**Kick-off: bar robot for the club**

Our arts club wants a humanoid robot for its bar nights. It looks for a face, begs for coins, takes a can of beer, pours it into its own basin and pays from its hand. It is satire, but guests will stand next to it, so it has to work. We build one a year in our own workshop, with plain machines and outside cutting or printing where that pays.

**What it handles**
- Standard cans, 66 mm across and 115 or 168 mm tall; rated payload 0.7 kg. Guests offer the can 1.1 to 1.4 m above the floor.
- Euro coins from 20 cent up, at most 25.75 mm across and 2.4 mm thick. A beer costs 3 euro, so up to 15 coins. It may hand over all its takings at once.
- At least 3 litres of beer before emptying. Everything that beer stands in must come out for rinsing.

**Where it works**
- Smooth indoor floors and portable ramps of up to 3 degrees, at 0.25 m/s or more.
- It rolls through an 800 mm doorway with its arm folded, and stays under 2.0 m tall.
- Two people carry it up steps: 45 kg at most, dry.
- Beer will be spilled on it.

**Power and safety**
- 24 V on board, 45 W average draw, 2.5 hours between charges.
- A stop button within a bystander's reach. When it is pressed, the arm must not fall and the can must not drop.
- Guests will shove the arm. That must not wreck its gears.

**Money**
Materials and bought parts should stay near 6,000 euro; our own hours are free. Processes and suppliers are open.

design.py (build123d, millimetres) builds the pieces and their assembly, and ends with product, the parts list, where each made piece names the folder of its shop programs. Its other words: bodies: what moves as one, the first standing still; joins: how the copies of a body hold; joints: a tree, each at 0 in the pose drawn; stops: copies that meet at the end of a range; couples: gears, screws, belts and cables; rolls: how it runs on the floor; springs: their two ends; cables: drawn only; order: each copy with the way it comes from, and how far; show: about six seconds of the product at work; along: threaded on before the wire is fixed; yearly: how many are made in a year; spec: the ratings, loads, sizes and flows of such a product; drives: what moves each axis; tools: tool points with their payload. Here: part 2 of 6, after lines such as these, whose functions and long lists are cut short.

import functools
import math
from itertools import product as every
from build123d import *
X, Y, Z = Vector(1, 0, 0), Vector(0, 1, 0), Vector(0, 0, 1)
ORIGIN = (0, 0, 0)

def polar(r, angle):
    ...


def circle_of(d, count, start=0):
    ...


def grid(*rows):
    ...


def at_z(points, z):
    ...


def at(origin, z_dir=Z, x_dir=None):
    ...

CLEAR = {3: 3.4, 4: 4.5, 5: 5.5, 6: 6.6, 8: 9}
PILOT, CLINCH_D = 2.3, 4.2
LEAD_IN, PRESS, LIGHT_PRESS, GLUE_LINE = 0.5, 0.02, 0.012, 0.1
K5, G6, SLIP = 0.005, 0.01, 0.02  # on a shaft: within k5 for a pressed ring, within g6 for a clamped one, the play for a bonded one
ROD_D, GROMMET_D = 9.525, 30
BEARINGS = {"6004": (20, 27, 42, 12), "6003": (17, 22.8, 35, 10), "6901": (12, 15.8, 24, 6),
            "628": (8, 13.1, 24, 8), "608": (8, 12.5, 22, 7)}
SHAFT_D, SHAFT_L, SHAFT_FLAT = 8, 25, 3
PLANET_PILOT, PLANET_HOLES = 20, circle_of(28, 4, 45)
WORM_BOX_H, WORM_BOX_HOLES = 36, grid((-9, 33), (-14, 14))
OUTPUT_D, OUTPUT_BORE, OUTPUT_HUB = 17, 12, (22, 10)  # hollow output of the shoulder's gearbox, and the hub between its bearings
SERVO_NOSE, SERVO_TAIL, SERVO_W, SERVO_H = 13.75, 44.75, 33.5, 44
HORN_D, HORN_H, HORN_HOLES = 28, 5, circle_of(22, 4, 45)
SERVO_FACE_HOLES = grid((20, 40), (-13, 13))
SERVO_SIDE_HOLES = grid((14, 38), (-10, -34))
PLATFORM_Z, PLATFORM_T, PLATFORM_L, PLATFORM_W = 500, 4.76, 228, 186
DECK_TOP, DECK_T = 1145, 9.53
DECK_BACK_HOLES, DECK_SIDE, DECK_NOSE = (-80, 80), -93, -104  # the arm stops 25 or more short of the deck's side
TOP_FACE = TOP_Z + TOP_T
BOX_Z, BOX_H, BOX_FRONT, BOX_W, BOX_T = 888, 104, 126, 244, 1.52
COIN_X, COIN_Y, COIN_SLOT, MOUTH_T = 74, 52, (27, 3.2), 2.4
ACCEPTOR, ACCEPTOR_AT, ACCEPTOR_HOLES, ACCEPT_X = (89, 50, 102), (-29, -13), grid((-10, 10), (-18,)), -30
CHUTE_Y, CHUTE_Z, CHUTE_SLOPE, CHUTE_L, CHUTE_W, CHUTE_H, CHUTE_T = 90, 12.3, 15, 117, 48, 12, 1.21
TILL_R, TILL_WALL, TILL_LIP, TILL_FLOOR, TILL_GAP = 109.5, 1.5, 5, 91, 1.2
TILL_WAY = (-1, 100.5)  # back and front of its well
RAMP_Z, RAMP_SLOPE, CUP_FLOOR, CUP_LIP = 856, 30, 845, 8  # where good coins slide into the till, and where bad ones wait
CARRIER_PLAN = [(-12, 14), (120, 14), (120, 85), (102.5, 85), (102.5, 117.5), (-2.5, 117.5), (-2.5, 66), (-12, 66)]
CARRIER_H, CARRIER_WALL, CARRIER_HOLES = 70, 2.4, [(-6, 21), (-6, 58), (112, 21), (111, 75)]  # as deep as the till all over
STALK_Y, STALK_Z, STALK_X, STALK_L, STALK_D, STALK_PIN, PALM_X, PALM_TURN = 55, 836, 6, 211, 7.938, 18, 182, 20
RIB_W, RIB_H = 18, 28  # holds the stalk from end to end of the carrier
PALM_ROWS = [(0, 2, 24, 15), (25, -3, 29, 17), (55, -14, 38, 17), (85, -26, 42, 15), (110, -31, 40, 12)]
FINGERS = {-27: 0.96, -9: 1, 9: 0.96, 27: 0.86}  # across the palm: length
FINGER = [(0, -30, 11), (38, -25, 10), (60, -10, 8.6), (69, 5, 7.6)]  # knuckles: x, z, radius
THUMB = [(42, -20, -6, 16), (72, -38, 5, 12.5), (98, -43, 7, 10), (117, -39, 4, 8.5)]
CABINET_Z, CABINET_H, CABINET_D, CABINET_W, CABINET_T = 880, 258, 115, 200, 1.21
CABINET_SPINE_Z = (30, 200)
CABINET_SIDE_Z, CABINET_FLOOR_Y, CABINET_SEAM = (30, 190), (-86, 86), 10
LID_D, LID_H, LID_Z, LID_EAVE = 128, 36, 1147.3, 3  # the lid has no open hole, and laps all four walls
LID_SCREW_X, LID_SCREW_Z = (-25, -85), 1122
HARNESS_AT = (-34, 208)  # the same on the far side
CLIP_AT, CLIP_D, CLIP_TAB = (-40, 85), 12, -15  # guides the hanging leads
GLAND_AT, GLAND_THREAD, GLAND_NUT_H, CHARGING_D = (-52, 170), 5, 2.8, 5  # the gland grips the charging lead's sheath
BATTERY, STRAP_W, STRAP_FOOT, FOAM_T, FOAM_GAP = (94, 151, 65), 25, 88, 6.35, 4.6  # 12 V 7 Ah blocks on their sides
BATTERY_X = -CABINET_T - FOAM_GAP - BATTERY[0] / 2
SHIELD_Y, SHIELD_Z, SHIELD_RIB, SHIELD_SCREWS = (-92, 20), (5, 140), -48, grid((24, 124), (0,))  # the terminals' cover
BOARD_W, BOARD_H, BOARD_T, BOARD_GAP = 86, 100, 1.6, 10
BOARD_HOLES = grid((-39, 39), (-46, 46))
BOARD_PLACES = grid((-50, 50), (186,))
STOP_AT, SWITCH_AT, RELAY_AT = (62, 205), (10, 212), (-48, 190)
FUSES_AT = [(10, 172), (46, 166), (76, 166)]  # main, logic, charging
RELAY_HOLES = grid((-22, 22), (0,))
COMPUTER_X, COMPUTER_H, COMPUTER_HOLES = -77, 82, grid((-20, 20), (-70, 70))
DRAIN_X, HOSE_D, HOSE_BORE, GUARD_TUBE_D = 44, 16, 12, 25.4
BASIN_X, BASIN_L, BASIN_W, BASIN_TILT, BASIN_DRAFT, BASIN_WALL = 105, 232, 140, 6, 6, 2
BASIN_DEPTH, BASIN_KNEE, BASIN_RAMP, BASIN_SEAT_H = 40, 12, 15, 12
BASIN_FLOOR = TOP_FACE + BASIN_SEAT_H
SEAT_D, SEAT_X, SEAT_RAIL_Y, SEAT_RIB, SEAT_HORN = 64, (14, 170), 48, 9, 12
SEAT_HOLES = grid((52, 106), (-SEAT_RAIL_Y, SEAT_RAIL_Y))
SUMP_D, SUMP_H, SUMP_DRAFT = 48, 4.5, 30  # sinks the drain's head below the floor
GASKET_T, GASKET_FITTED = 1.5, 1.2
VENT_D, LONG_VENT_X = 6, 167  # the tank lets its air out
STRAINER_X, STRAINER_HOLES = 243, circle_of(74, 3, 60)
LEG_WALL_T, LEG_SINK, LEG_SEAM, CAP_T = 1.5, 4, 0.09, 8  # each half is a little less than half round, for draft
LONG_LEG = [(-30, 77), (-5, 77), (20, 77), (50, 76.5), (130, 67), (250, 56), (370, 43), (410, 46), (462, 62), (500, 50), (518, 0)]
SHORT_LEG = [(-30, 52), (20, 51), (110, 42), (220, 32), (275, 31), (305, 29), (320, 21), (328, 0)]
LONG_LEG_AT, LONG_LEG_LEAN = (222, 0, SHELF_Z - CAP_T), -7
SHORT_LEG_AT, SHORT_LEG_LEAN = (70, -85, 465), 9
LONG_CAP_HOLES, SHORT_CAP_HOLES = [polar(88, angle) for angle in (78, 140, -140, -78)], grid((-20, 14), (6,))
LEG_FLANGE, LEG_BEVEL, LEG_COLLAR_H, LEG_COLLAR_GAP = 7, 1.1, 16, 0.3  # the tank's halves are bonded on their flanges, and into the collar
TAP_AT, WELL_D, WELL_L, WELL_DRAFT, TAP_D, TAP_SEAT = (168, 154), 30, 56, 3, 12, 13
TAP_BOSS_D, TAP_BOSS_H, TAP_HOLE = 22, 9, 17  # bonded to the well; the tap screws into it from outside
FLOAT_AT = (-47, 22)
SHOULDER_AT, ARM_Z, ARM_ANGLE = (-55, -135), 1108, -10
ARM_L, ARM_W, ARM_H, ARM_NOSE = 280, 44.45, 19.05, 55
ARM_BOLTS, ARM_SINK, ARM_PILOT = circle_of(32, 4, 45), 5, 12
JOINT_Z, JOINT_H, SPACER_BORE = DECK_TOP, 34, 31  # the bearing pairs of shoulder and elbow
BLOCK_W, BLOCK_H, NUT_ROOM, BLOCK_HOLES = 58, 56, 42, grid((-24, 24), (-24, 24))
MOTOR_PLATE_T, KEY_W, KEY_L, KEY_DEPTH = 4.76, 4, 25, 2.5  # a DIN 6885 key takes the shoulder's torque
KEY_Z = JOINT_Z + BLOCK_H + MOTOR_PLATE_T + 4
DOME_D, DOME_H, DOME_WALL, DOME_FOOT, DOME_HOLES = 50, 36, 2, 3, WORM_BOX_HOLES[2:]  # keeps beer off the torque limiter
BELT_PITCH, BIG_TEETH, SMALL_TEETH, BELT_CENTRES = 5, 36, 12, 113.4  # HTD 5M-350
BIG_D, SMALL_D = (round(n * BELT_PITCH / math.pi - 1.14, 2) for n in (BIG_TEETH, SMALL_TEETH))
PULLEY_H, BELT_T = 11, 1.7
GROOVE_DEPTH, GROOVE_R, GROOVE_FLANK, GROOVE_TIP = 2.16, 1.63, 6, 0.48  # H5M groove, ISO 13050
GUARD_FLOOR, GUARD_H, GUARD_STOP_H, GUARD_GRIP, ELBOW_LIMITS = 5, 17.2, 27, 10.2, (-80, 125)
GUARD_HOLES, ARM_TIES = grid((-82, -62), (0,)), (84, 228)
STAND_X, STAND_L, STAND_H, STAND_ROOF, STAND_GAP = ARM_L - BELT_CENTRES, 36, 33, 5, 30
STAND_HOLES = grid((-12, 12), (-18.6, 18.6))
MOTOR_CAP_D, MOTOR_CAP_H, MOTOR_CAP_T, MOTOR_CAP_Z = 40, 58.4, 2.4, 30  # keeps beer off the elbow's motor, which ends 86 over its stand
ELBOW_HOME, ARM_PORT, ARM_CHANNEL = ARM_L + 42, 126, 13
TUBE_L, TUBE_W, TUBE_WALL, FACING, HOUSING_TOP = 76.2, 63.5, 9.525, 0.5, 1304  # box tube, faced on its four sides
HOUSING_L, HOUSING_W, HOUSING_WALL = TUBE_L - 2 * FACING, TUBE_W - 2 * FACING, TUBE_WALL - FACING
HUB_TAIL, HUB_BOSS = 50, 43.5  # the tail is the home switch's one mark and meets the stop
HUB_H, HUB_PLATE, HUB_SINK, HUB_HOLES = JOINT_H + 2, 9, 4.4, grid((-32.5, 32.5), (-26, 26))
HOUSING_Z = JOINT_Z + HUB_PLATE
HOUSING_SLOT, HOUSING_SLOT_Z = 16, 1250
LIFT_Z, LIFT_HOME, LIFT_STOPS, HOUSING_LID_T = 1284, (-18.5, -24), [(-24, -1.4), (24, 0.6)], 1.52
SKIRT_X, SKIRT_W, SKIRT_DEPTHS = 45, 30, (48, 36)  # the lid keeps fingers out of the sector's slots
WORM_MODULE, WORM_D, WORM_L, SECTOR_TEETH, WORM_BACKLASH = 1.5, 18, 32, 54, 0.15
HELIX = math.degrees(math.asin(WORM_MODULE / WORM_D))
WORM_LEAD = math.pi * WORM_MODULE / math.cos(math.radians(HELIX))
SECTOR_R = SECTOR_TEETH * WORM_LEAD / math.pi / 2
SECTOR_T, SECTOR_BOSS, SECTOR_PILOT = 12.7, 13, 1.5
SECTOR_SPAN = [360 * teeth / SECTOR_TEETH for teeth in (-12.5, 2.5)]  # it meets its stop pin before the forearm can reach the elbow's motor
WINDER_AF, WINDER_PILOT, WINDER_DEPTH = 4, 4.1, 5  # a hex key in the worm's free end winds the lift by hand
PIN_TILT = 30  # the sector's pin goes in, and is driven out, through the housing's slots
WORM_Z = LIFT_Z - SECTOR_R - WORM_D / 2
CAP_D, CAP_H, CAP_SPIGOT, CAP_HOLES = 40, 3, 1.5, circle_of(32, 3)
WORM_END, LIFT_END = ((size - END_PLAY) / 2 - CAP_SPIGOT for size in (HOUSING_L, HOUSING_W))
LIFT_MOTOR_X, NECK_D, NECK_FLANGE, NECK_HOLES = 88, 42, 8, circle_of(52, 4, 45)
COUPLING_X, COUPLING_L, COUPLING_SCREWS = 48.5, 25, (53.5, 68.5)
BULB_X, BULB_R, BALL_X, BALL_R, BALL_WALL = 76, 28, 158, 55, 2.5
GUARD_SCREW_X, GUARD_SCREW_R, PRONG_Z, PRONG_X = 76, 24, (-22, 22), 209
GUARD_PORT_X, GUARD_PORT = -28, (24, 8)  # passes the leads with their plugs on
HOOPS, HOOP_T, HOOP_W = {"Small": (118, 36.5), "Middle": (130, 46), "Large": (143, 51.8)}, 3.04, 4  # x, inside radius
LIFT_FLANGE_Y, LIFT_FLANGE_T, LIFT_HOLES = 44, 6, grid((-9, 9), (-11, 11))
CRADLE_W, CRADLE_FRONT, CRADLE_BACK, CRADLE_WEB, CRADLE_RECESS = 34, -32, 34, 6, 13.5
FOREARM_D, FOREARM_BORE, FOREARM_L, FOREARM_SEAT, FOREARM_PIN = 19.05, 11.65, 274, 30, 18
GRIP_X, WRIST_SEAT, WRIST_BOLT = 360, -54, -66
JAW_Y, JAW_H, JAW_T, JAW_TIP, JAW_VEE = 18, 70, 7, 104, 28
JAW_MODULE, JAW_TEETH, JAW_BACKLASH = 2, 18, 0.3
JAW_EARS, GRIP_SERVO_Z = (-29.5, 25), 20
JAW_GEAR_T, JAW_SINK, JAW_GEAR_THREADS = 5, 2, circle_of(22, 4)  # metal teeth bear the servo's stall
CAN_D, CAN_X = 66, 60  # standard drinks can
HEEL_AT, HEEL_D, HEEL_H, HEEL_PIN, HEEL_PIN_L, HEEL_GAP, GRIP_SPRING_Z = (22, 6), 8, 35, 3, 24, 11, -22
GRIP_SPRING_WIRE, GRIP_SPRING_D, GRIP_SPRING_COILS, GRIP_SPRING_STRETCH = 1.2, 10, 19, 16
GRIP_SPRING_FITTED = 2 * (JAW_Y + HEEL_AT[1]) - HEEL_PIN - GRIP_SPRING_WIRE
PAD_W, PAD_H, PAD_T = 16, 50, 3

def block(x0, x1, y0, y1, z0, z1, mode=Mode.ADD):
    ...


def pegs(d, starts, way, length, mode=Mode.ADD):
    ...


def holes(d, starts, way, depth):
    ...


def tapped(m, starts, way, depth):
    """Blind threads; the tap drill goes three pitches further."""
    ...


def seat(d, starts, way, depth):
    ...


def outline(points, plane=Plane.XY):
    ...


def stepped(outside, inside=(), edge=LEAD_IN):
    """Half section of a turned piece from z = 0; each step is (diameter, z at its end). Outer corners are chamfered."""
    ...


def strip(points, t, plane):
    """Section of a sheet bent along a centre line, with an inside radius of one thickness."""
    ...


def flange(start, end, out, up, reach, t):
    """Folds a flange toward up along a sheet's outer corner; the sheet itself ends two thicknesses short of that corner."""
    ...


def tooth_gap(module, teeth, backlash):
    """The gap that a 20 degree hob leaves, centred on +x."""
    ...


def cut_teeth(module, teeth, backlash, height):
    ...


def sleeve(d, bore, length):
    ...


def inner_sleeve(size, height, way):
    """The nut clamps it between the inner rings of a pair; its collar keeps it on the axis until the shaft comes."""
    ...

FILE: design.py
def make_palm_carrier():
    """Hangs from z = 0. Its inside is: the till's well, the ramp that leads good coins into it, the return cup, and the stalk's rib."""
    w, floor, front, side = CARRIER_WALL, CARRIER_WALL - CARRIER_H, CARRIER_PLAN[1][0], CARRIER_PLAN[1][1]
    well, near, half = CHUTE_Y - CHUTE_W / 2 - TILL_GAP, side + 13, COIN_SLOT[0] / 2 + 0.5
    ramp, cup = RAMP_Z - BOX_Z, CUP_FLOOR - BOX_Z
    rise = (well - near) * math.tan(math.radians(RAMP_SLOPE))
    with BuildPart() as carrier:
        with BuildSketch() as plan:
            Polygon(*CARRIER_PLAN, align=None)
            fillet(plan.vertices(), 2)
        extrude(amount=-CARRIER_H)
        block(TILL_WAY[0] + 0.5, TILL_WAY[1] - 0.5, well, 2 * CHUTE_Y - well, floor, 0, Mode.SUBTRACT)
        extrude(outline([(well, 0), (near, 0), (near, ramp + rise), (well, ramp)], Plane.YZ.offset(COIN_X + ACCEPT_X)), half, both=True, mode=Mode.SUBTRACT)
        extrude(outline([(COIN_X - half, 0), (COIN_X - half, cup + 18), (front - 26, cup), (front - 3, cup), (front - 3, cup + CUP_LIP), (front, cup + CUP_LIP), (front, 0)],
                        Plane.XZ.offset(-near)), well - w - near, dir=Y, mode=Mode.SUBTRACT)
        block(0, COIN_X + ACCEPT_X - half - w, side + w, well - w, RIB_H - CARRIER_H, 0, Mode.SUBTRACT)
        block(0, COIN_X + ACCEPT_X - half - w, side + w, STALK_Y - RIB_W / 2, floor, 0, Mode.SUBTRACT)
        block(0, front - 14, side + w, near - w, floor, 0, Mode.SUBTRACT)
        holes(PILOT, at_z(CARRIER_HOLES, 0), -Z, 11)
        holes(8.1, [(front, STALK_Y, STALK_Z - BOX_Z)], -X, front - STALK_X)
        holes(3, [(STALK_PIN, STALK_Y, -CARRIER_H)], Z, RIB_H)
    return carrier.part


def make_palm_stalk():
    with BuildPart() as stalk:
        pegs(STALK_D, [ORIGIN], Z, STALK_L)
        holes(3, [(0, -STALK_D, STALK_PIN - STALK_X)], Y, 2 * STALK_D)
    return stalk.part


def digit(knuckles):
    """A finger through knuckles (x, y, z, radius)."""
    for *spot, r in knuckles:
        with Locations(tuple(spot)):
            Sphere(r)
    for (*a, ra), (*b, rb) in zip(knuckles, knuckles[1:]):
        run = Vector(*b) - Vector(*a)
        with Locations(Plane(tuple(a), z_dir=run)):
            Cone(0.93 * ra, 0.93 * rb, run.length, align=(Align.CENTER, Align.CENTER, Align.MIN))


def make_palm():
    with BuildPart() as palm:
        for x, z, across, thick in PALM_ROWS:
            with BuildSketch(Plane.YZ.offset(x)):
                with Locations((0, z)):
                    Ellipse(across, thick)
        loft()
        with Locations(Location((84, 3, 24), (0, 90, 0))):
            Sphere(52, mode=Mode.SUBTRACT)  # the hollow of the hand
        for y, length in FINGERS.items():
            digit([(104 + x * length, y * (1 + x / 400), z, r) for x, z, r in FINGER])
        digit(THUMB)
        stalk = Vector(*polar(1, -PALM_TURN))
        holes(8.2, [stalk * -3], stalk, STALK_X + STALK_L - PALM_X + 3)
    return palm.part


# Cabinet; its origin is the middle of the lower front edge

def board_screws():
    return [(y + u, z + v) for y, z in BOARD_PLACES for u, v in BOARD_HOLES]


def make_cabinet():
    t, side = CABINET_T, CABINET_W / 2
    seam = CABINET_SEAM - CABINET_D
    with BuildPart() as cabinet:
        block(-t, 0, 2 * t - side, side - 2 * t, 2 * t, DECK_TOP + 1 - CABINET_Z)
        for out in (Y, -Y):
            flange((0, out.Y * side, 2 * t + 1), (0, out.Y * side, CABINET_H), out, -X, CABINET_D, t)
        flange((0, 2 * t + 1 - side, 0), (0, side - 2 * t - 1, 0), -Z, -X, CABINET_D, t)
        holes(CLEAR[5], grid((0,), (0,), CABINET_SPINE_Z), -X, t)
        holes(CLEAR[4], grid((0,), DECK_BACK_HOLES, (DECK_TOP - DECK_T / 2 - CABINET_Z,)), -X, t)
        holes(CLINCH_D, [(0, y, z) for y, z in board_screws()], -X, t)
        holes(CLEAR[3], grid((seam,), (-side,), CABINET_SIDE_Z), Y, CABINET_W)
        holes(PILOT, grid(LID_SCREW_X, (-side,), (LID_SCREW_Z - CABINET_Z,)), Y, CABINET_W)
        holes(CLEAR[3], grid((seam,), CABINET_FLOOR_Y, (0,)) + grid((BATTERY_X,), (-STRAP_FOOT, STRAP_FOOT), (0,)), Z, t)
        holes(GROMMET_D, [(HARNESS_AT[0], -side, HARNESS_AT[1])], Y, CABINET_W)
        holes(PILOT, [(CLIP_AT[0] + CLIP_TAB, -side, CLIP_AT[1])], Y, t)
        holes(12.3, [(GLAND_AT[0], -side, GLAND_AT[1])], Y, t)
    return cabinet.part


def make_cabinet_back():
    """Lies on its outer face; x is the height, from the cabinet's underside."""
    t, side = CABINET_T, CABINET_W / 2 - CABINET_T
    with BuildPart() as back:
        block(3 * t, CABINET_H, 2 * t - side, side - 2 * t, 0, t)
        for out in (Y, -Y):
            flange((3 * t + 1, out.Y * side, 0), (CABINET_H, out.Y * side, 0), out, Z, 16, t)
        for y in CABINET_FLOOR_Y:
            flange((t, y - 8, 0), (t, y + 8, 0), -X, Z, 16, t)
        holes(PILOT, grid(CABINET_SIDE_Z, (-side,), (CABINET_SEAM,)), Y, CABINET_W)
        holes(PILOT, grid((t,), CABINET_FLOOR_Y, (CABINET_SEAM,)), X, t)
        for d, (y, z) in ((22.3, STOP_AT), *[(12.3, spot) for spot in (SWITCH_AT, *FUSES_AT)]):
            holes(d, [(z, -y, 0)], Z, t)
        holes(CLEAR[4], [(RELAY_AT[1] + z, -RELAY_AT[0], 0) for z, _ in RELAY_HOLES], Z, t)
        holes(CLEAR[3], at_z(SHIELD_SCREWS, 0), Z, t)
        with BuildSketch():  # vents, on the side away from the terminals
            with Locations((78, -52)):
                with GridLocations(60, 14, 2, 4):
                    SlotOverall(50, 5)
        extrude(amount=t, mode=Mode.SUBTRACT)
    return back.part


def make_terminal_cover():
    """Lies inside the back, the same way round. Its ribs bear on the batteries' cases and wall the terminals in."""
    (low, high), (far, near), rib = SHIELD_Z, (-y for y in SHIELD_Y), 3
    depth = CABINET_D - CABINET_T + BATTERY_X - BATTERY[0] / 2 - 0.2
    with BuildPart() as cover:
        block(low, high, near, far, 0, 2.4)
        for y in (near, -SHIELD_RIB):
            block(low, high, y, y + rib, 0, depth)
        block(low, low + rib, near, CABINET_FLOOR_Y[1] - 5, 0, depth)
        block(high - rib, high, near, BATTERY[1] / 2 - rib, 0, depth)  # the leads pass its end
        pegs(9, at_z(SHIELD_SCREWS, 0), Z, depth)
        holes(PILOT, at_z(SHIELD_SCREWS, 0), Z, 11)
    return cover.part


def make_cabinet_lid():
    t, side = CABINET_T, CABINET_W / 2 + CABINET_T
    with BuildPart() as lid:
        block(2 * t - LID_D, LID_EAVE, 2 * t - side, side - 2 * t, -t, 0)
        for out in (Y, -Y):
            flange((2 * t + 1 - LID_D, out.Y * side, 0), (-1.5, out.Y * side, 0), out, -Z, LID_H, t)
        flange((-LID_D, 2 * t + 1 - side, 0), (-LID_D, side - 2 * t - 1, 0), -X, -Z, LID_H, t)
        holes(CLEAR[3], grid(LID_SCREW_X, (-side,), (LID_SCREW_Z - LID_Z,)), Y, 2 * side)
        holes(CLEAR[4], [(COMPUTER_X + x, y, 0) for x, y in COMPUTER_HOLES], -Z, t)
    return lid.part


def make_battery_strap():
    t = CABINET_T
    side, top = BATTERY[1] / 2 + 0.1 + t / 2, 2 * BATTERY[2] + FOAM_GAP + t / 2
    half = [(STRAP_FOOT + 7, t / 2), (side, t / 2), (side, top)]
    with BuildPart() as strap:
        extrude(strip(half + [(-y, z) for y, z in half[::-1]], t, Plane.YZ), STRAP_W / 2, both=True)
        holes(PILOT, grid((0,), (-STRAP_FOOT, STRAP_FOOT), (0,)), Z, t)
    return strap.part


def make_battery_pad():
    with BuildPart() as pad:
        with BuildSketch():
            RectangleRounded(80, STRAP_W, 3)
        extrude(amount=FOAM_T)
    return pad.part


def make_controller_board():
    with BuildPart() as board:
        block(-BOARD_W / 2, BOARD_W / 2, -BOARD_H / 2, BOARD_H / 2, 0, BOARD_T)
        holes(3.2, at_z(BOARD_HOLES, 0), Z, BOARD_T)
    return board.part


def make_base_board():
    return make_controller_board()


def make_arm_board():
    return make_controller_board()


# Beer

BASIN_PLACE = Pos(BASIN_X, 0, BASIN_FLOOR + BASIN_DEPTH) * Rot(0, -BASIN_TILT, 0) * Rot(180, 0, 0)


def basin_body(inset, skirt=0):
    """The basin as it is formed, rim down on z = 0; its floor is level in the robot."""
    grow = 2 * (skirt * math.tan(math.radians(BASIN_DRAFT)) - inset)
    knee = BASIN_PLACE.inverse() * Pos(BASIN_X + BASIN_KNEE, 0, BASIN_FLOOR)
    with BuildPart() as body:
        with BuildSketch(Plane.XY.offset(-skirt)):
            RectangleRounded(BASIN_L + grow, BASIN_W + grow, 26 + grow / 2)
        extrude(amount=70 + skirt, taper=BASIN_DRAFT)
        for slope in (0, BASIN_RAMP):
            split(bisect_by=Plane(knee * Rot(0, -slope, 0) * Pos(0, 0, inset)))
        floors = [f for f in body.faces().filter_by(GeomType.PLANE) if f.normal_at().Z > 0.8]
        fillet([e for f in floors for e in f.edges() if sum(e.is_same(o) for g in floors for o in g.edges()) == 1], 8 - inset)
        with BuildSketch(Plane(BASIN_PLACE.inverse() * Pos(DRAIN_X, 0, BASIN_FLOOR + inset))):
            Circle(SUMP_D / 2 - inset * math.tan(math.radians(45 - SUMP_DRAFT / 2)))
        extrude(amount=-SUMP_H, taper=SUMP_DRAFT)
        fillet(body.faces().sort_by(Axis((0, 0, 0), (Plane(BASIN_PLACE.inverse()).z_dir)))[0].edges(), 4 - inset)
    return body.part


def make_basin():
    drain = Plane(BASIN_PLACE.inverse() * Pos(DRAIN_X, 0, BASIN_FLOOR - SUMP_H - 1))
    with BuildPart() as basin:
        add(basin_body(0))
        add(basin_body(BASIN_WALL, 1), mode=Mode.SUBTRACT)
        holes(20.5, [drain.origin], drain.z_dir, 5)
    return basin.part


def make_basin_seat():
    """Stands on z = 0, on the top plate."""
    (back, front), knee, rib = SEAT_X, BASIN_X + BASIN_KNEE, SEAT_RIB
    top = lambda x: BASIN_SEAT_H + max(0, x - knee) * math.tan(math.radians(BASIN_RAMP))
    side = lambda *xs: outline([(xs[0], 0), (xs[-1], 0), *[(x, top(x)) for x in xs[::-1]]], Plane.XZ)
    reach = BASIN_W / 2 + 2
    with BuildPart() as cradle:
        for x, y in grid((back, knee - rib), (-reach, reach - 10)):
            block(x, x + rib, y, y + 10, 0, BASIN_SEAT_H + SEAT_HORN)
        add(Pos(0, 0, -TOP_FACE) * BASIN_PLACE * basin_body(-0.5), mode=Mode.SUBTRACT)
        for x, half in ((back, reach), (knee - rib, reach), (front - rib / 2, SEAT_RAIL_Y)):
            extrude(side(x, min(x + rib, front)), half, both=True)
        for y in (-SEAT_RAIL_Y, SEAT_RAIL_Y):
            extrude(Pos(0, y, 0) * side(back, knee, front), rib / 2, both=True)
        block(DRAIN_X - rib / 2, DRAIN_X + rib / 2, -SEAT_RAIL_Y, SEAT_RAIL_Y, 0, BASIN_SEAT_H)
        pegs(SEAT_D, [(DRAIN_X, 0, 0)], Z, BASIN_SEAT_H)
        holes(20.5, [(DRAIN_X, 0, 0)], Z, BASIN_SEAT_H)
        holes(SUMP_D + 2, [(DRAIN_X, 0, BASIN_SEAT_H)], -Z, SUMP_H)
        holes(PILOT, at_z(SEAT_HOLES, 0), Z, 10.2)
    return cradle.part


def make_drain_gasket():
    return sleeve(32, 20.2, GASKET_T)


def make_tap_boss(thread=True):
    with BuildPart() as boss:
        revolve(stepped([(TAP_HOLE - 2 * GLUE_LINE, LEG_WALL_T + 1), (TAP_BOSS_D, LEG_WALL_T + 1 + TAP_BOSS_H)], edge=0.3), Axis.Z)
        if thread:
            holes(TAP_D, [ORIGIN], Z, LEG_WALL_T + 1 + TAP_BOSS_H)  # M12 x 1.5
    return boss.part


def make_tap_gasket():
    return sleeve(21, TAP_D + 0.2, GASKET_T)


def make_hose_guard():
    return sleeve(GUARD_TUBE_D, GUARD_TUBE_D - 3, DECK_TOP + 20 - BOX_Z - BOX_H)


def make_strainer():
    """Rim down on z = 0."""
    with BuildPart() as strainer:
        revolve(stepped([(82, 58), (52, 106)], [(66, 54), (46, 102), (0, 106)]), Axis.Z)
        holes(3.5, at_z(circle_of(16, 6) + circle_of(32, 12), 106), -Z, 4)
        tapped(4, at_z(STRAINER_HOLES, 0), Z, 10)
    return strainer.part


def leg_body(rows, lean, side, inset, skirt=0, well=0):
    """Half a clear leg, on that side of y = 0, hanging from z = 0; the tap's well reaches so far from the seam."""
    curve = Edge.make_spline([(r, 0, -s) for s, r in rows], [-Z, -X])
    points = [curve @ (k / 48) + (curve % (k / 48)).cross(Y) * -inset for k in range(49)]
    wall = Edge.make_spline(points, [-Z, -X])
    top = Vector(0, 0, points[0].Z)
    section = Face(Wire([wall, Edge.make_line(points[-1], top), Edge.make_line(top, points[0])]))
    with BuildPart() as body:
        add(Pos(0, -side * LEG_SINK, 0) * Rot(0, -lean, 0) * Rot(0, 0, -90 * side) * Solid.revolve(section, 360, Axis.Z))
        if well:
            root = WELL_D / 2 + (WELL_L + 10) * math.tan(math.radians(WELL_DRAFT))
            with BuildPart():
                with BuildSketch(Plane(Vector(TAP_AT[0], -10 * side, TAP_AT[1]) - Vector(LONG_LEG_AT), x_dir=-Z, z_dir=Y * side)):
                    Circle(root - inset)
                fillet(extrude(amount=well + 10 - inset, taper=WELL_DRAFT).edges().sort_by(Axis(ORIGIN, Y * side))[-1], 4 - inset)
        split(bisect_by=Plane((0, side * (LEG_SEAM - skirt), 0), z_dir=Y * side))
        split(bisect_by=Plane((0, 0, 4 * skirt - GLUE_LINE), z_dir=-Z))
        if well and inset >= 0:
            skin = body.faces().sort_by(SortBy.AREA)[-1]
            fillet([edge for edge in skin.edges() if edge.center().Z < TAP_AT[1] - LONG_LEG_AT[2] + WELL_D], 4 + inset)
    return body.part


def tank_body(side, inset, skirt=0):
    return leg_body(LONG_LEG, LONG_LEG_LEAN, side, inset, skirt, WELL_L if side < 0 else WELL_D / 2)


def tank_half(side):
    with BuildPart() as half:
        foot, top = (tank_body(side, -width).faces().sort_by(Axis(ORIGIN, Y * side))[0] for width in (LEG_FLANGE, LEG_FLANGE - LEG_BEVEL))
        loft([foot, Pos(0, side * LEG_WALL_T, 0) * top], ruled=True)
        add(tank_body(side, 0))
        add(tank_body(side, LEG_WALL_T, 1), mode=Mode.SUBTRACT)
        if side < 0:
            holes(TAP_HOLE, [Vector(TAP_AT[0], -WELL_L, TAP_AT[1]) - Vector(LONG_LEG_AT)], Y, LEG_WALL_T)
    return half.part


def make_long_leg_right():
    return tank_half(-1)


def make_long_leg_left():
    return tank_half(1)


def short_half(side):
    with BuildPart() as half:
        add(leg_body(SHORT_LEG, SHORT_LEG_LEAN, side, 0))
        add(leg_body(SHORT_LEG, SHORT_LEG_LEAN, side, LEG_WALL_T, 1), mode=Mode.SUBTRACT)
    return half.part


def make_short_leg_right():
    return short_half(-1)


def make_short_leg_left():
    return short_half(1)


def tank_top(height):
    """The outline that collar and cap share, with an ear for each thumb screw."""
    r = LONG_LEG[0][1]
    with BuildSketch() as plan:
        with Locations((-1, 0)):
            Circle(r + 5)
            SlotOverall(2 * (r + LEG_FLANGE + 7), 12)
        for x, y in LONG_CAP_HOLES:
            SlotCenterPoint((x / 2, y / 2), (x, y), 14)
        fillet([v for v in plan.vertices() if abs(math.hypot(v.X + 1, v.Y) - r - 5) < 0.01], 3)
        with Locations(*LONG_CAP_HOLES):
            Circle(CLEAR[4] / 2, mode=Mode.SUBTRACT)
    extrude(plan.sketch, height)


def make_long_leg_collar():
    r, lean = LONG_LEG[0][1] + LEG_COLLAR_GAP, Rot(0, -LONG_LEG_LEAN, 0)
    bores = [Pos(0, side * LEG_SINK, 0) * lean * Cylinder(r, 80) for side in (1, -1)]
    flanges = lean * Box(2 * (r + LEG_FLANGE), 2 * (LEG_SEAM + LEG_WALL_T + GLUE_LINE), 80)
    relief = lean * Box(2 * (r + 1.5), 2 * (LEG_SEAM + LEG_WALL_T + 1), 80)  # for the flanges' rounded roots
    with BuildPart() as collar:
        tank_top(-LEG_COLLAR_H)
        add([bores[0] & bores[1], flanges, relief], mode=Mode.SUBTRACT)
    return collar.part


def make_long_leg_cap():
    """Lies loose on the collar, and lifts off with the strainer and the level switch."""
    x = LONG_LEG_AT[0]
    with BuildPart() as cap:
        tank_top(CAP_T)
        holes(61, [(STRAINER_X - x, 0, 0)], Z, CAP_T)  # the strainer is emptied through it
        holes(CLEAR[4], [(STRAINER_X - x + u, v, 0) for u, v in STRAINER_HOLES], Z, CAP_T)
        holes(8, [(*FLOAT_AT, 0)], Z, CAP_T)
        holes(VENT_D, [(LONG_VENT_X - x, 0, 0)], Z, CAP_T)
    return cap.part


def make_short_leg_cap():
    with BuildPart() as cap:
        pegs(2 * SHORT_LEG[0][1] + 3, [ORIGIN], Z, CAP_T)
        holes(4, at_z(SHORT_CAP_HOLES, 0), Z, CAP_T)
    return cap.part


def make_leg_hanger():
    return sleeve(ROD_D, ROD_D - 5, PLATFORM_Z - SHORT_LEG_AT[2] - CAP_T)


# Shoulder and upper arm

def make_bearing_spacer():
    """Lies between the outer rings of a pair of 6003 bearings."""
    _, _, bore, width = BEARINGS["6003"]
    length = JOINT_H - 2 * width
    with BuildPart() as spacer:
        revolve(stepped([(bore - 0.1, length)], [(SPACER_BORE, length)], 0.3), Axis.Z)
    return spacer.part


def make_joint_sleeve():
    return inner_sleeve("6003", JOINT_H, SPACER_BORE)


def make_shoulder_block():
    with BuildPart() as housing:
        with BuildSketch():
            RectangleRounded(BLOCK_W, BLOCK_W, 3)
        extrude(amount=BLOCK_H)
        holes(NUT_ROOM, [(0, 0, JOINT_H)], Z, BLOCK_H)
        seat(BEARINGS["6003"][2] - PRESS, [(0, 0, JOINT_H)], -Z, JOINT_H)
        tapped(5, at_z(BLOCK_HOLES, 0), Z, 12)
        tapped(4, at_z(BLOCK_HOLES, BLOCK_H), -Z, 9)
    return housing.part


def make_motor_plate():
    """Its screws are tightened last, once the gearbox has centred itself on the shaft."""
    with BuildPart() as plate:
        with BuildSketch():
            with Locations((6, 0)):
                RectangleRounded(BLOCK_W + 16, BLOCK_W + 4, 3)
        extrude(amount=MOTOR_PLATE_T)
        holes(OUTPUT_D + 2, [ORIGIN], Z, MOTOR_PLATE_T)
        holes(CLEAR[4], at_z(BLOCK_HOLES + WORM_BOX_HOLES, 0), Z, MOTOR_PLATE_T)
    return plate.part


def make_limiter_dome():
    """Stands on the shoulder's gearbox."""
    with BuildPart() as dome:
        pegs(DOME_D, [ORIGIN], Z, DOME_H)
        fillet(dome.edges().sort_by(Axis.Z)[-1], 20)
        with BuildSketch():
            with Locations((20, 0)):
                RectangleRounded(40, 40, 4)
        extrude(amount=DOME_FOOT)
        with BuildPart(mode=Mode.SUBTRACT) as room:
            pegs(DOME_D - 2 * DOME_WALL, [ORIGIN], Z, DOME_H - DOME_WALL)
            fillet(room.edges().sort_by(Axis.Z)[-1], 20 - DOME_WALL)
        holes(CLEAR[4], at_z(DOME_HOLES, 0), Z, DOME_FOOT)
    return dome.part


JOINT_SHAFT_Z = ARM_Z + ARM_H - 6


def key_outline():
    """The key and its keyway, on the keyway's floor in the shoulder shaft."""
    floor = Plane((OUTPUT_BORE / 2 - KEY_DEPTH, 0, KEY_Z + KEY_L / 2 - JOINT_SHAFT_Z), x_dir=Z, z_dir=X)
    with BuildSketch(floor) as slot:
        SlotOverall(KEY_L, KEY_W)
    return slot.sketch


def joint_shaft(driven, keyway=False):
    """Flanged shaft for two 6003 bearings and an M16 x 1.5 nut."""
    first = JOINT_Z - JOINT_SHAFT_Z
    last = first + JOINT_H
    steps = [(ARM_PILOT - 0.02, 6), (ARM_W - 0.45, 12), (22, first), (17 - G6, last - 1), (13.6, last + 2), (16, last + 10)]
    with BuildPart() as shaft:
        revolve(stepped(steps + [(OUTPUT_BORE - 0.02, KEY_Z + KEY_L + 3 - JOINT_SHAFT_Z)] * driven), Axis.Z)
        holes(5, at_z(ARM_BOLTS, 6), Z, 6)
        if keyway:
            extrude(key_outline(), KEY_W, mode=Mode.SUBTRACT)
    return shaft.part


def make_shoulder_shaft(keyway=True):
    return joint_shaft(True, keyway)


def make_elbow_shaft():
    return joint_shaft(False)


def make_upper_arm():
    with BuildPart() as arm:
        with BuildSketch():
            with Locations(((ARM_L + ARM_NOSE - 26) / 2, 0)):
                RectangleRounded(ARM_L + ARM_NOSE + 26, ARM_W, 14)
            with Locations(*[(STAND_X + x, y) for x, y in STAND_HOLES]):
                SlotCenterToCenter(4, CLEAR[4], mode=Mode.SUBTRACT)  # to tension the belt
            with Locations((ARM_PORT, 0)):
                SlotOverall(20, 8, mode=Mode.SUBTRACT)  # passes the motor's plug
        extrude(amount=ARM_H)
        with BuildSketch():  # channel for the cables
            with Locations((ARM_L / 2, 0)):
                RectangleRounded(ARM_L - 48, 24, 8)
        extrude(amount=ARM_CHANNEL, mode=Mode.SUBTRACT)
        bolts = [(x + u, v, 0) for x in (0, ARM_L) for u, v in ARM_BOLTS]
        seat(ARM_PILOT, grid((0, ARM_L), (0,), (ARM_H,)), -Z, ARM_H)
        holes(CLEAR[5], bolts, Z, ARM_H)
        holes(9.5, bolts, Z, ARM_SINK)
        holes(8, [(ELBOW_HOME, 0, 0)], Z, ARM_H)
        holes(4, [(ARM_L + x, y, 0) for x, y in GUARD_HOLES], Z, ARM_H)
    return arm.part


def make_motor_stand():
    with BuildPart() as stand:
        with BuildSketch():
            RectangleRounded(STAND_L, ARM_W, 2)
        extrude(amount=STAND_H)
        block(-STAND_L, STAND_L, -STAND_GAP / 2, STAND_GAP / 2, 0, STAND_H - STAND_ROOF, Mode.SUBTRACT)
        seat(PLANET_PILOT + 0.1, [(0, 0, STAND_H)], -Z, STAND_ROOF)
        holes(CLEAR[3], at_z(PLANET_HOLES, STAND_H), -Z, STAND_ROOF)
        tapped(4, at_z(STAND_HOLES, 0), Z, 13)
    return stand.part


def make_elbow_motor_cap():
    """Open at z = 0; the slot for the motor's lead faces the shoulder."""
    with BuildPart() as cap:
        revolve(stepped([(MOTOR_CAP_D, MOTOR_CAP_H)], [(36.6, 4.5), (35 + 2 * GLUE_LINE, MOTOR_CAP_H - MOTOR_CAP_T), (0, MOTOR_CAP_H)]), Axis.Z)
        block(-MOTOR_CAP_D / 2, 0, -3, 3, 0, MOTOR_CAP_H - MOTOR_CAP_T - 3, Mode.SUBTRACT)
    return cap.part


def belt_outline(grow):
    """Round both pulleys, so much outside their tips; the elbow's axis is the origin."""
    lean = math.degrees(math.acos((BIG_D - SMALL_D) / 2 / BELT_CENTRES))
    big = [polar(BIG_D / 2 + grow, a) for a in (180 - lean, 0, lean - 180)]
    small = [Vector(*polar(SMALL_D / 2 + grow, a)) - X * BELT_CENTRES for a in (lean - 180, 180, 180 - lean)]
    return Face(Wire([Edge.make_three_point_arc(*big), Edge.make_line(big[2], small[0]), Edge.make_three_point_arc(*small), Edge.make_line(small[2], big[0])]))


def make_belt_guard():
    """The belt runs in grooves too narrow for a finger; a tongue shuts the motor's stand, and the hub's tail meets the island or the buttress."""
    mouth, end, half = STAND_L / 2 + 2.5 - BELT_CENTRES, -STAND_L / 2 - BELT_CENTRES, STAND_GAP / 2 - 0.5
    island = [tuple(Vector(x, HOUSING_W / 2).rotate(Axis.Z, ELBOW_LIMITS[1]))[:2] for x in (40, 42)] + [(mouth, 9)]
    buttress = [tuple(Vector(x, -HOUSING_W / 2).rotate(Axis.Z, ELBOW_LIMITS[0]))[:2] for x in (40, 47)] + [(-70, -22)]
    with BuildPart() as guard:
        extrude(belt_outline(7), GUARD_H, dir=Z)
        split(bisect_by=Plane.YZ.offset(mouth))
        extrude(outline(buttress + [(-12, -30)]), GUARD_H, dir=Z)
        extrude(outline(buttress + [(-45, -26)]), GUARD_STOP_H, dir=Z)
        extrude(Pos(0, 0, GUARD_FLOOR) * (belt_outline(BELT_T + 2) - belt_outline(-3.2)), GUARD_H, dir=Z, mode=Mode.SUBTRACT)
        holes(BIG_D + 2, [(0, 0, GUARD_FLOOR)], Z, GUARD_H)
        holes(ARM_W + 0.4, [ORIGIN], Z, GUARD_FLOOR)
        block(end, mouth, -half, half, 0, GUARD_FLOOR)
        block(end, end + 3, -half, half, 0, GUARD_STOP_H)
        extrude(outline(island + [(x, -y) for x, y in island[::-1]]), GUARD_STOP_H, dir=Z)
        holes(CLEAR[4], at_z(GUARD_HOLES, 0), Z, GUARD_GRIP)
        holes(8, at_z(GUARD_HOLES, GUARD_GRIP), Z, GUARD_STOP_H)
        block(ARM_TIES[1] - ARM_L - 3, ARM_TIES[1] - ARM_L + 3, -ARM_W, ARM_W, 0, 1.8, Mode.SUBTRACT)  # for the cable tie
    return guard.part


# Elbow and lift

def pulley_outline():
    rim, centre = BIG_D / 2, Vector(BIG_D / 2 - GROOVE_DEPTH + GROOVE_R, 0)
    foot = centre + Vector(*polar(GROOVE_R, 90 + GROOVE_FLANK))
    mouth = foot + Vector(*polar(2, GROOVE_FLANK))
    other = lambda p: (p.X, -p.Y)
    groove = Face(Wire([Edge.make_three_point_arc(foot, centre - X * GROOVE_R, other(foot)), Edge.make_line(other(foot), other(mouth)),
                        Edge.make_line(other(mouth), mouth), Edge.make_line(mouth, foot)]))
    with BuildSketch() as pulley:
        Circle(rim)
        add([Rot(0, 0, 360 * k / BIG_TEETH) * groove for k in range(BIG_TEETH)], mode=Mode.SUBTRACT)
        fillet([v for v in pulley.vertices() if Vector(v).length > rim - 0.01], GROOVE_TIP)
    return pulley.sketch


def make_elbow_hub():
    with BuildPart() as hub:
        with BuildSketch():
            with Locations(((HUB_TAIL - HOUSING_L / 2) / 2, 0)):
                RectangleRounded(HUB_TAIL + HOUSING_L / 2, HOUSING_W, 3)
        extrude(amount=HUB_PLATE)
        pegs(HUB_BOSS, [ORIGIN], Z, HUB_H)
        extrude(pulley_outline(), PULLEY_H, dir=-Z)
        holes(37, [ORIGIN], -Z, PULLEY_H)
        holes(SPACER_BORE, [ORIGIN], Z, HUB_H)
        seat(BEARINGS["6003"][2] - PRESS, [ORIGIN], Z, JOINT_H)
        holes(CLEAR[4], at_z(HUB_HOLES, 0), Z, HUB_PLATE)
        holes(8, at_z(HUB_HOLES, 0), Z, HUB_SINK)
    return hub.part


def cap_places():
    """The four bearing caps on the lift housing, each with its first screw downward."""
    worm, lift = WORM_Z - HOUSING_Z, LIFT_Z - HOUSING_Z
    return ([at(out * HOUSING_L / 2 + Z * worm, out, -Z) for out in (-X, X)] + [at(out * HOUSING_W / 2 + Z * lift, out, -Z) for out in (Y, -Y)])


def make_lift_housing():
    height = HOUSING_TOP - HOUSING_Z
    with BuildPart() as housing:
        with BuildSketch():
            RectangleRounded(TUBE_L, TUBE_W, 3)
            Rectangle(HOUSING_L, HOUSING_W, mode=Mode.INTERSECT)
            Rectangle(HOUSING_L - 2 * HOUSING_WALL, HOUSING_W - 2 * HOUSING_WALL, mode=Mode.SUBTRACT)
        extrude(amount=height)
        with BuildSketch(Plane.YZ):  # room for the sector's swing
            with Locations((0, height)):
                RectangleRounded(HOUSING_SLOT, 2 * (HOUSING_TOP - HOUSING_SLOT_Z), 5)
        extrude(amount=HOUSING_L, both=True, mode=Mode.SUBTRACT)
        for face in map(Plane, cap_places()):
            seat(BEARINGS["6901"][2] - LIGHT_PRESS, [face.origin], -face.z_dir, HOUSING_WALL)
            holes(3, [face.from_local_coords(p) for p in CAP_HOLES], -face.z_dir, HOUSING_WALL)
        holes(4, [(HOUSING_L / 2, y, WORM_Z - HOUSING_Z + z) for y, z in NECK_HOLES], -X, HOUSING_WALL)
        holes(8, [(LIFT_HOME[0], HOUSING_W / 2, LIFT_Z - HOUSING_Z + LIFT_HOME[1])], -Y, HOUSING_WALL)
        holes(6 - PRESS, [(x, HOUSING_W / 2, LIFT_Z - HOUSING_Z + z) for x, z in LIFT_STOPS], -Y, HOUSING_W)
        tapped(4, at_z(HUB_HOLES, 0), Z, 13)
        tapped(4, at_z(HUB_HOLES, height), -Z, 9)
    return housing.part


def make_housing_lid():
    t = HOUSING_LID_T
    with BuildPart() as lid:
        with BuildSketch():
            RectangleRounded(HOUSING_L, HOUSING_W, 3)
        extrude(amount=t)
        extrude(strip([(-SKIRT_X, -SKIRT_DEPTHS[0]), (-SKIRT_X, t / 2), (SKIRT_X, t / 2), (SKIRT_X, -SKIRT_DEPTHS[1])], t, Plane.XZ), SKIRT_W / 2, both=True)
        holes(CLEAR[4], at_z(HUB_HOLES, 0), Z, t)
    return lid.part


def make_bearing_cap():
    with BuildPart() as cap:
        revolve(stepped([(BEARINGS["6901"][2] - 0.1, CAP_SPIGOT), (CAP_D, CAP_SPIGOT + CAP_H)], [(19, CAP_SPIGOT + CAP_H)], 0.3), Axis.Z)
        holes(CLEAR[3], at_z(CAP_HOLES, CAP_SPIGOT), Z, CAP_H)
    return cap.part


def worm_groove():
    """Half the groove's width at its root and at the tips, and the root's radius."""
    slope, half = math.tan(math.radians(20)), WORM_LEAD / 4 + WORM_BACKLASH / 2
    return half - 1.25 * WORM_MODULE * slope, half + 1.2 * WORM_MODULE * slope, WORM_D / 2 - 1.25 * WORM_MODULE

def make_worm(thread=True):
    bore, _, _, width = BEARINGS["628"]
    narrow, wide, root = worm_groove()
    tip, length = WORM_D / 2 + 1.2 * WORM_MODULE, WORM_END + COUPLING_X + 12
    with BuildPart() as worm:
        revolve(stepped([(bore + K5, width), (12, WORM_END - WORM_L / 2), (WORM_D + 2 * WORM_MODULE, WORM_END + WORM_L / 2),
                         (12, 2 * WORM_END - width), (bore + K5, length)]), Axis.Z)
        if thread:
            section = outline([(root, -narrow), (tip, -wide), (tip, wide), (root, narrow)], Plane.XZ)
            turn = Solid.sweep(section, Wire([Edge.make_helix(WORM_LEAD, WORM_LEAD, WORM_D / 2)]), is_frenet=True)
            for k in range(-4, 4):
                add(Pos(0, 0, WORM_END + k * WORM_LEAD) * turn, mode=Mode.SUBTRACT)
            block(SHAFT_FLAT, bore, -bore, bore, length - 11, length, Mode.SUBTRACT)
            holes(WINDER_PILOT, [ORIGIN], Z, WINDER_DEPTH + 2)
            with BuildSketch():
                RegularPolygon(WINDER_AF / 2 + 0.03, 6, major_radius=False)
            extrude(amount=WINDER_DEPTH, mode=Mode.SUBTRACT)
    return worm.part


def make_worm_sector(teeth=True):
    tip = SECTOR_R + WORM_MODULE
    with BuildPart() as sector:
        with BuildSketch() as plan:
            Circle(tip)
            Polygon((0, 0), polar(2 * tip, SECTOR_SPAN[0]), polar(2 * tip, SECTOR_SPAN[1]), align=None, mode=Mode.INTERSECT)
            Circle(SECTOR_BOSS)
            fillet([v for v in plan.vertices() if Vector(v).length < SECTOR_BOSS + 1 and abs(v.Y) > 1], 7)
        extrude(amount=SECTOR_T / 2, both=True)
        if teeth:
            reach = SECTOR_T / 2 + 1
            twist = math.degrees(reach * math.tan(math.radians(HELIX)) / SECTOR_R)
            start = Pos(0, 0, -reach) * Rot(0, 0, -twist) * tooth_gap(2 * SECTOR_R / SECTOR_TEETH, SECTOR_TEETH, WORM_BACKLASH)
            gap = Solid.extrude_linear_with_rotation(start, (0, 0, -reach), (0, 0, 2 * reach), 2 * twist)
            angles = [360 * (k + 0.5) / SECTOR_TEETH - 180 for k in range(SECTOR_TEETH)]
            add([Rot(0, 0, a) * gap for a in angles if SECTOR_SPAN[0] - 1 < a < SECTOR_SPAN[1] + 1], mode=Mode.SUBTRACT)
        for face, way in ((SECTOR_T / 2, -Z), (-SECTOR_T / 2, Z)):
            seat(15.6, [(0, 0, face)], way, SECTOR_PILOT)
        holes(12, [(0, 0, -SECTOR_T / 2)], Z, SECTOR_T)
        across = Vector(*polar(1, 90 - PIN_TILT))
        holes(5, [across * -SECTOR_BOSS], across, 2 * SECTOR_BOSS)
    return sector.part


def make_sector_spacer():
    """Its end pilots the sector and its collar lies in the housing's bore, so both wait on the axis for the shaft."""
    _, _, bore, width = BEARINGS["6901"]
    length = LIFT_END - width - SECTOR_T / 2 + SECTOR_PILOT
    with BuildPart() as spacer:
        revolve(stepped([(15.5, length - 3), (bore - 0.5, length - 0.5), (15.5, length)], [(12.1, length)], 0.3), Axis.Z)
    return spacer.part


def make_lift_shaft():
    """From its far end to the flange that carries the cradle."""
    middle = LIFT_END
    face = middle + LIFT_FLANGE_Y
    with BuildPart() as shaft:
        revolve(stepped([(12 - SLIP, 2 * middle), (15.5, face - LIFT_FLANGE_T), (38, face), (11.97, face + 3)]), Axis.Z)
        holes(4, at_z(LIFT_HOLES, face), -Z, LIFT_FLANGE_T)
        across = Vector(*polar(1, PIN_TILT))
        holes(5, [Z * middle - across * 6], across, 12)
    return shaft.part


def make_motor_neck():
    foot = HOUSING_L / 2
    length = LIFT_MOTOR_X - foot
    with BuildPart() as neck:
        revolve(stepped([(62, NECK_FLANGE), (NECK_D, length)], [(CAP_D + 0.1, 5.5), (34.5, length - 5), (PLANET_PILOT + 0.1, length)]), Axis.Z)
        holes(CLEAR[4], at_z(NECK_HOLES, 0), Z, NECK_FLANGE)
        holes(CLEAR[3], at_z(PLANET_HOLES, length), -Z, 5)
        holes(6, [(0, 0, x - foot) for x in COUPLING_SCREWS], X, NECK_D)  # for the key of the coupling
        holes(3, [(0, -NECK_D / 2, GUARD_SCREW_X - foot)], Y, NECK_D)
    return neck.part


def make_motor_guard():
    """Along z, measured from the elbow's axis; +x is up."""
    with BuildPart() as guard:
        for z, r in ((BULB_X, BULB_R), (BALL_X, BALL_R)):
            with Locations((0, 0, z)):
                Sphere(r, rotation=(0, 0, 180))
        pegs(48, [(0, 0, BULB_X)], Z, BALL_X - BULB_X)
        split(bisect_by=Plane.XY.offset(BULB_X - 15))
        with Locations((0, 0, BALL_X)):
            Sphere(BALL_R - BALL_WALL, rotation=(0, 0, 180), mode=Mode.SUBTRACT)
        holes(NECK_D + 0.4, [ORIGIN], Z, BALL_X)
        for z, r in HOOPS.values():  # seats of the bright hoops
            pegs(2 * r - 0.2, [(0, 0, z - HOOP_T)], Z, HOOP_T + 2.5)
            holes(2 * r - 8, [(0, 0, z - HOOP_T)], Z, HOOP_T + 2.5)
            with BuildSketch(Plane.XY.offset(z)):
                Circle(r + 10)
                Circle(r - 0.1, mode=Mode.SUBTRACT)
            extrude(amount=-10, mode=Mode.SUBTRACT)
        with BuildSketch(Plane((GUARD_PORT_X, 0, BULB_X + 22))):
            SlotOverall(*GUARD_PORT, rotation=90)
        extrude(amount=24, mode=Mode.SUBTRACT)
        prongs = grid(PRONG_Z, (0,), (PRONG_X,))
        pegs(20, prongs, -Z, 12)
        holes(20.5, prongs, Z, 10)
        holes(12.2, prongs, -Z, 16)
        block(-4, 4, -BALL_R, BALL_R, BALL_X + 2, BALL_X + BALL_R, Mode.SUBTRACT)  # the slit between its two lobes
        for way in (Y, -Y):
            with BuildSketch(Plane(Z * (BALL_X + 1), x_dir=X, z_dir=way)):
                with Locations((-24, 0), (24, 0)):
                    SlotOverall(26, 6)
            extrude(amount=BALL_R, mode=Mode.SUBTRACT)
            holes(CLEAR[3], [Z * GUARD_SCREW_X], way, BULB_R)
            holes(7, [Z * GUARD_SCREW_X + way * GUARD_SCREW_R], way, BULB_R)
    return guard.part


def hoop(size):
    r = HOOPS[size][1]
    return sleeve(2 * (r + HOOP_W), 2 * r, HOOP_T)


def make_small_hoop():
    return hoop("Small")


def make_middle_hoop():
    return hoop("Middle")


def make_large_hoop():
    return hoop("Large")


# Forearm and gripper

def make_cradle():
    half = CRADLE_W / 2
    _, _, bore, width = BEARINGS["6901"]
    web, floor = CRADLE_BACK - CRADLE_WEB, CRADLE_BACK - CRADLE_RECESS
    with BuildPart() as cradle:
        with BuildSketch(Plane.XY.offset(-half)) as plan:
            Polygon((CRADLE_FRONT, half), (CRADLE_FRONT, -half), (web, -half), (web, -SERVO_TAIL), (CRADLE_BACK, -SERVO_TAIL), (CRADLE_BACK, half), align=None)
        extrude(amount=CRADLE_W)
        holes(18, [(CRADLE_FRONT, 0, 0)], X, CRADLE_BACK - CRADLE_FRONT)
        holes(HORN_D + 2, [(CRADLE_BACK, 0, 0)], -X, CRADLE_RECESS)
        seat(bore - LIGHT_PRESS, [(CRADLE_FRONT, 0, 0)], X, width)
        seat(bore - LIGHT_PRESS, [(floor, 0, 0)], -X, width)
        holes(CLEAR[3], [(CRADLE_BACK, -u, v) for u, v in SERVO_FACE_HOLES], -X, CRADLE_WEB)
        seat(12, [(0, half, 0)], -Y, 4)
        holes(CLEAR[4], [(x, half, z) for x, z in LIFT_HOLES], -Y, CRADLE_W)
    return cradle.part


def make_roll_spindle():
    horn = CRADLE_BACK - HORN_H
    length = horn - CRADLE_FRONT + FOREARM_SEAT - 2
    with BuildPart() as spindle:
        revolve(stepped([(HORN_D, 4), (15.5, CRADLE_RECESS - HORN_H), (12 - SLIP, length)]), Axis.Z)
        holes(CLEAR[3], at_z(HORN_HOLES, 0), Z, 4)
        holes(4, [(-6, 0, horn - CRADLE_FRONT + FOREARM_PIN)], X, 12)
    return spindle.part


def make_forearm():
    with BuildPart() as tube:
        revolve(stepped([(15.5, 1.5), (FOREARM_D, FOREARM_L)], [(12, FOREARM_SEAT), (FOREARM_BORE, FOREARM_L)], 0.3), Axis.Z)
        holes(4, [(-FOREARM_D, 0, FOREARM_PIN)], X, 2 * FOREARM_D)
        holes(4.2, [(0, -FOREARM_D, FOREARM_L + WRIST_BOLT - WRIST_SEAT)], Y, 2 * FOREARM_D)
    return tube.part


def make_gripper_frame():
    low, high, wall = JAW_EARS[0] + 0.5, JAW_EARS[1] - 0.5, JAW_Y - SERVO_W / 2
    with BuildPart() as frame:
        with BuildSketch(Plane.XY.offset(low)) as plan:
            Polygon((-50, -27), (14, -27), (14, 36), (-50, 36), align=None)
            fillet(plan.vertices(), 6)
        extrude(amount=high - low)
        block(-44, -23, -27, 36, -JAW_H / 2, JAW_H / 2)
        extrude(outline([(-80, -13), (-50, -25), (-50, 25), (-80, 13)], Plane.XZ), 15, both=True)
        block(-SERVO_TAIL - 0.5, 15, wall, 37, GRIP_SERVO_Z - SERVO_H - 0.3, GRIP_SERVO_Z + 0.3, Mode.SUBTRACT)
        block(-16, 15, wall, 37, GRIP_SERVO_Z, high, Mode.SUBTRACT)
        block(-44, -8, -28, wall - 5, -20, 16, Mode.SUBTRACT)
        holes(CLEAR[3], [(-u, wall, GRIP_SERVO_Z + v) for u, v in SERVO_SIDE_HOLES], -Y, 5)
        seat(FOREARM_D + 0.25, [(-80, 0, 0)], X, 80 + WRIST_SEAT)
        holes(12, [(WRIST_SEAT, 0, 0)], X, -WRIST_SEAT - SERVO_TAIL)
        holes(CLEAR[4], [(WRIST_BOLT, -15, 0)], Y, 30)
        holes(5.4, [(0, -JAW_Y, low)], Z, high - low)
        holes(5.4, [(0, JAW_Y, low)], Z, 6)
    return frame.part


def jaw(side):
    """About its pivot. side 1 is the driven jaw with two prongs; -1 has the middle prong."""
    slope = math.tan(math.radians(JAW_VEE))
    vee = (CAN_D / 2 + PAD_T) / math.cos(math.radians(JAW_VEE)) - JAW_Y
    face = lambda x, out=0: (x, side * (vee - abs(x - CAN_X) * slope + out * JAW_T / math.cos(math.radians(JAW_VEE))))
    top, ear = JAW_H / 2, JAW_EARS[1] + JAW_GEAR_T
    screws = at_z(HORN_HOLES if side > 0 else JAW_GEAR_THREADS, top)
    with BuildPart() as finger:
        pegs(2 * JAW_Y - 1, [(0, 0, ear)], Z, top - ear)
        pegs(28, [(0, 0, -top)], Z, top + JAW_EARS[0])
        for z0, z1 in ((-top, JAW_EARS[0]), (ear, top)):
            extrude(outline([(0, -9 * side), face(22), face(CAN_X - 4, 0.9), (0, 14 * side)], Plane.XY.offset(z0)), z1 - z0, dir=Z)
        extrude(outline([face(22), face(CAN_X), face(JAW_TIP), face(JAW_TIP, 1), face(CAN_X, 1), face(22, 1)], Plane.XY.offset(-top)), JAW_H, dir=Z)
        for z0, z1 in ([(-26, 26)] if side > 0 else [(-top, -9), (9, top)]):
            block(84, JAW_TIP + 1, -50, 50, z0, z1, Mode.SUBTRACT)
        heel = Vector(HEEL_AT[0], side * HEEL_AT[1], -top)
        pegs(HEEL_D, [heel], Z, HEEL_H)
        holes(HEEL_D + 6, [heel + Z * (top + GRIP_SPRING_Z - HEEL_GAP / 2)], Z, HEEL_GAP)
        holes(HEEL_PIN + GLUE_LINE, [heel], Z, HEEL_PIN_L)
        holes(5.2, [(0, 0, -top)], Z, top + JAW_EARS[0])
        holes(CLEAR[3], screws, -Z, top - ear)
        holes(6.2, screws, -Z, JAW_SINK)
        if side < 0:
            holes(5.2, [(0, 0, top)], -Z, top - ear)
    return finger.part


def make_driven_jaw():
    return jaw(1)


def make_idle_jaw():
    return jaw(-1)


def make_jaw_gear(teeth=True):
    """The driven one is screwed to the horn through its plain holes, the idle one to its jaw by its threads."""
    with BuildPart() as gear:
        revolve(stepped([(JAW_MODULE * (JAW_TEETH + 2), JAW_GEAR_T)], [(5.1, JAW_GEAR_T)], 0.3), Axis.Z)
        if teeth:
            cut_teeth(JAW_MODULE, JAW_TEETH, JAW_BACKLASH, JAW_GEAR_T)
        holes(CLEAR[3], at_z(HORN_HOLES, 0), Z, JAW_GEAR_T)
        holes(3, at_z(JAW_GEAR_THREADS, 0), Z, JAW_GEAR_T)
    return gear.part


def make_grip_spring():  # drawn from pin to pin, without its hooks
    return sleeve(GRIP_SPRING_D, GRIP_SPRING_D - 2 * GRIP_SPRING_WIRE, GRIP_SPRING_FITTED)


def make_jaw_pad():
    with BuildPart() as pad:
        with BuildSketch():
            RectangleRounded(PAD_H, PAD_W, 2)
        extrude(amount=PAD_T)
    return pad.part
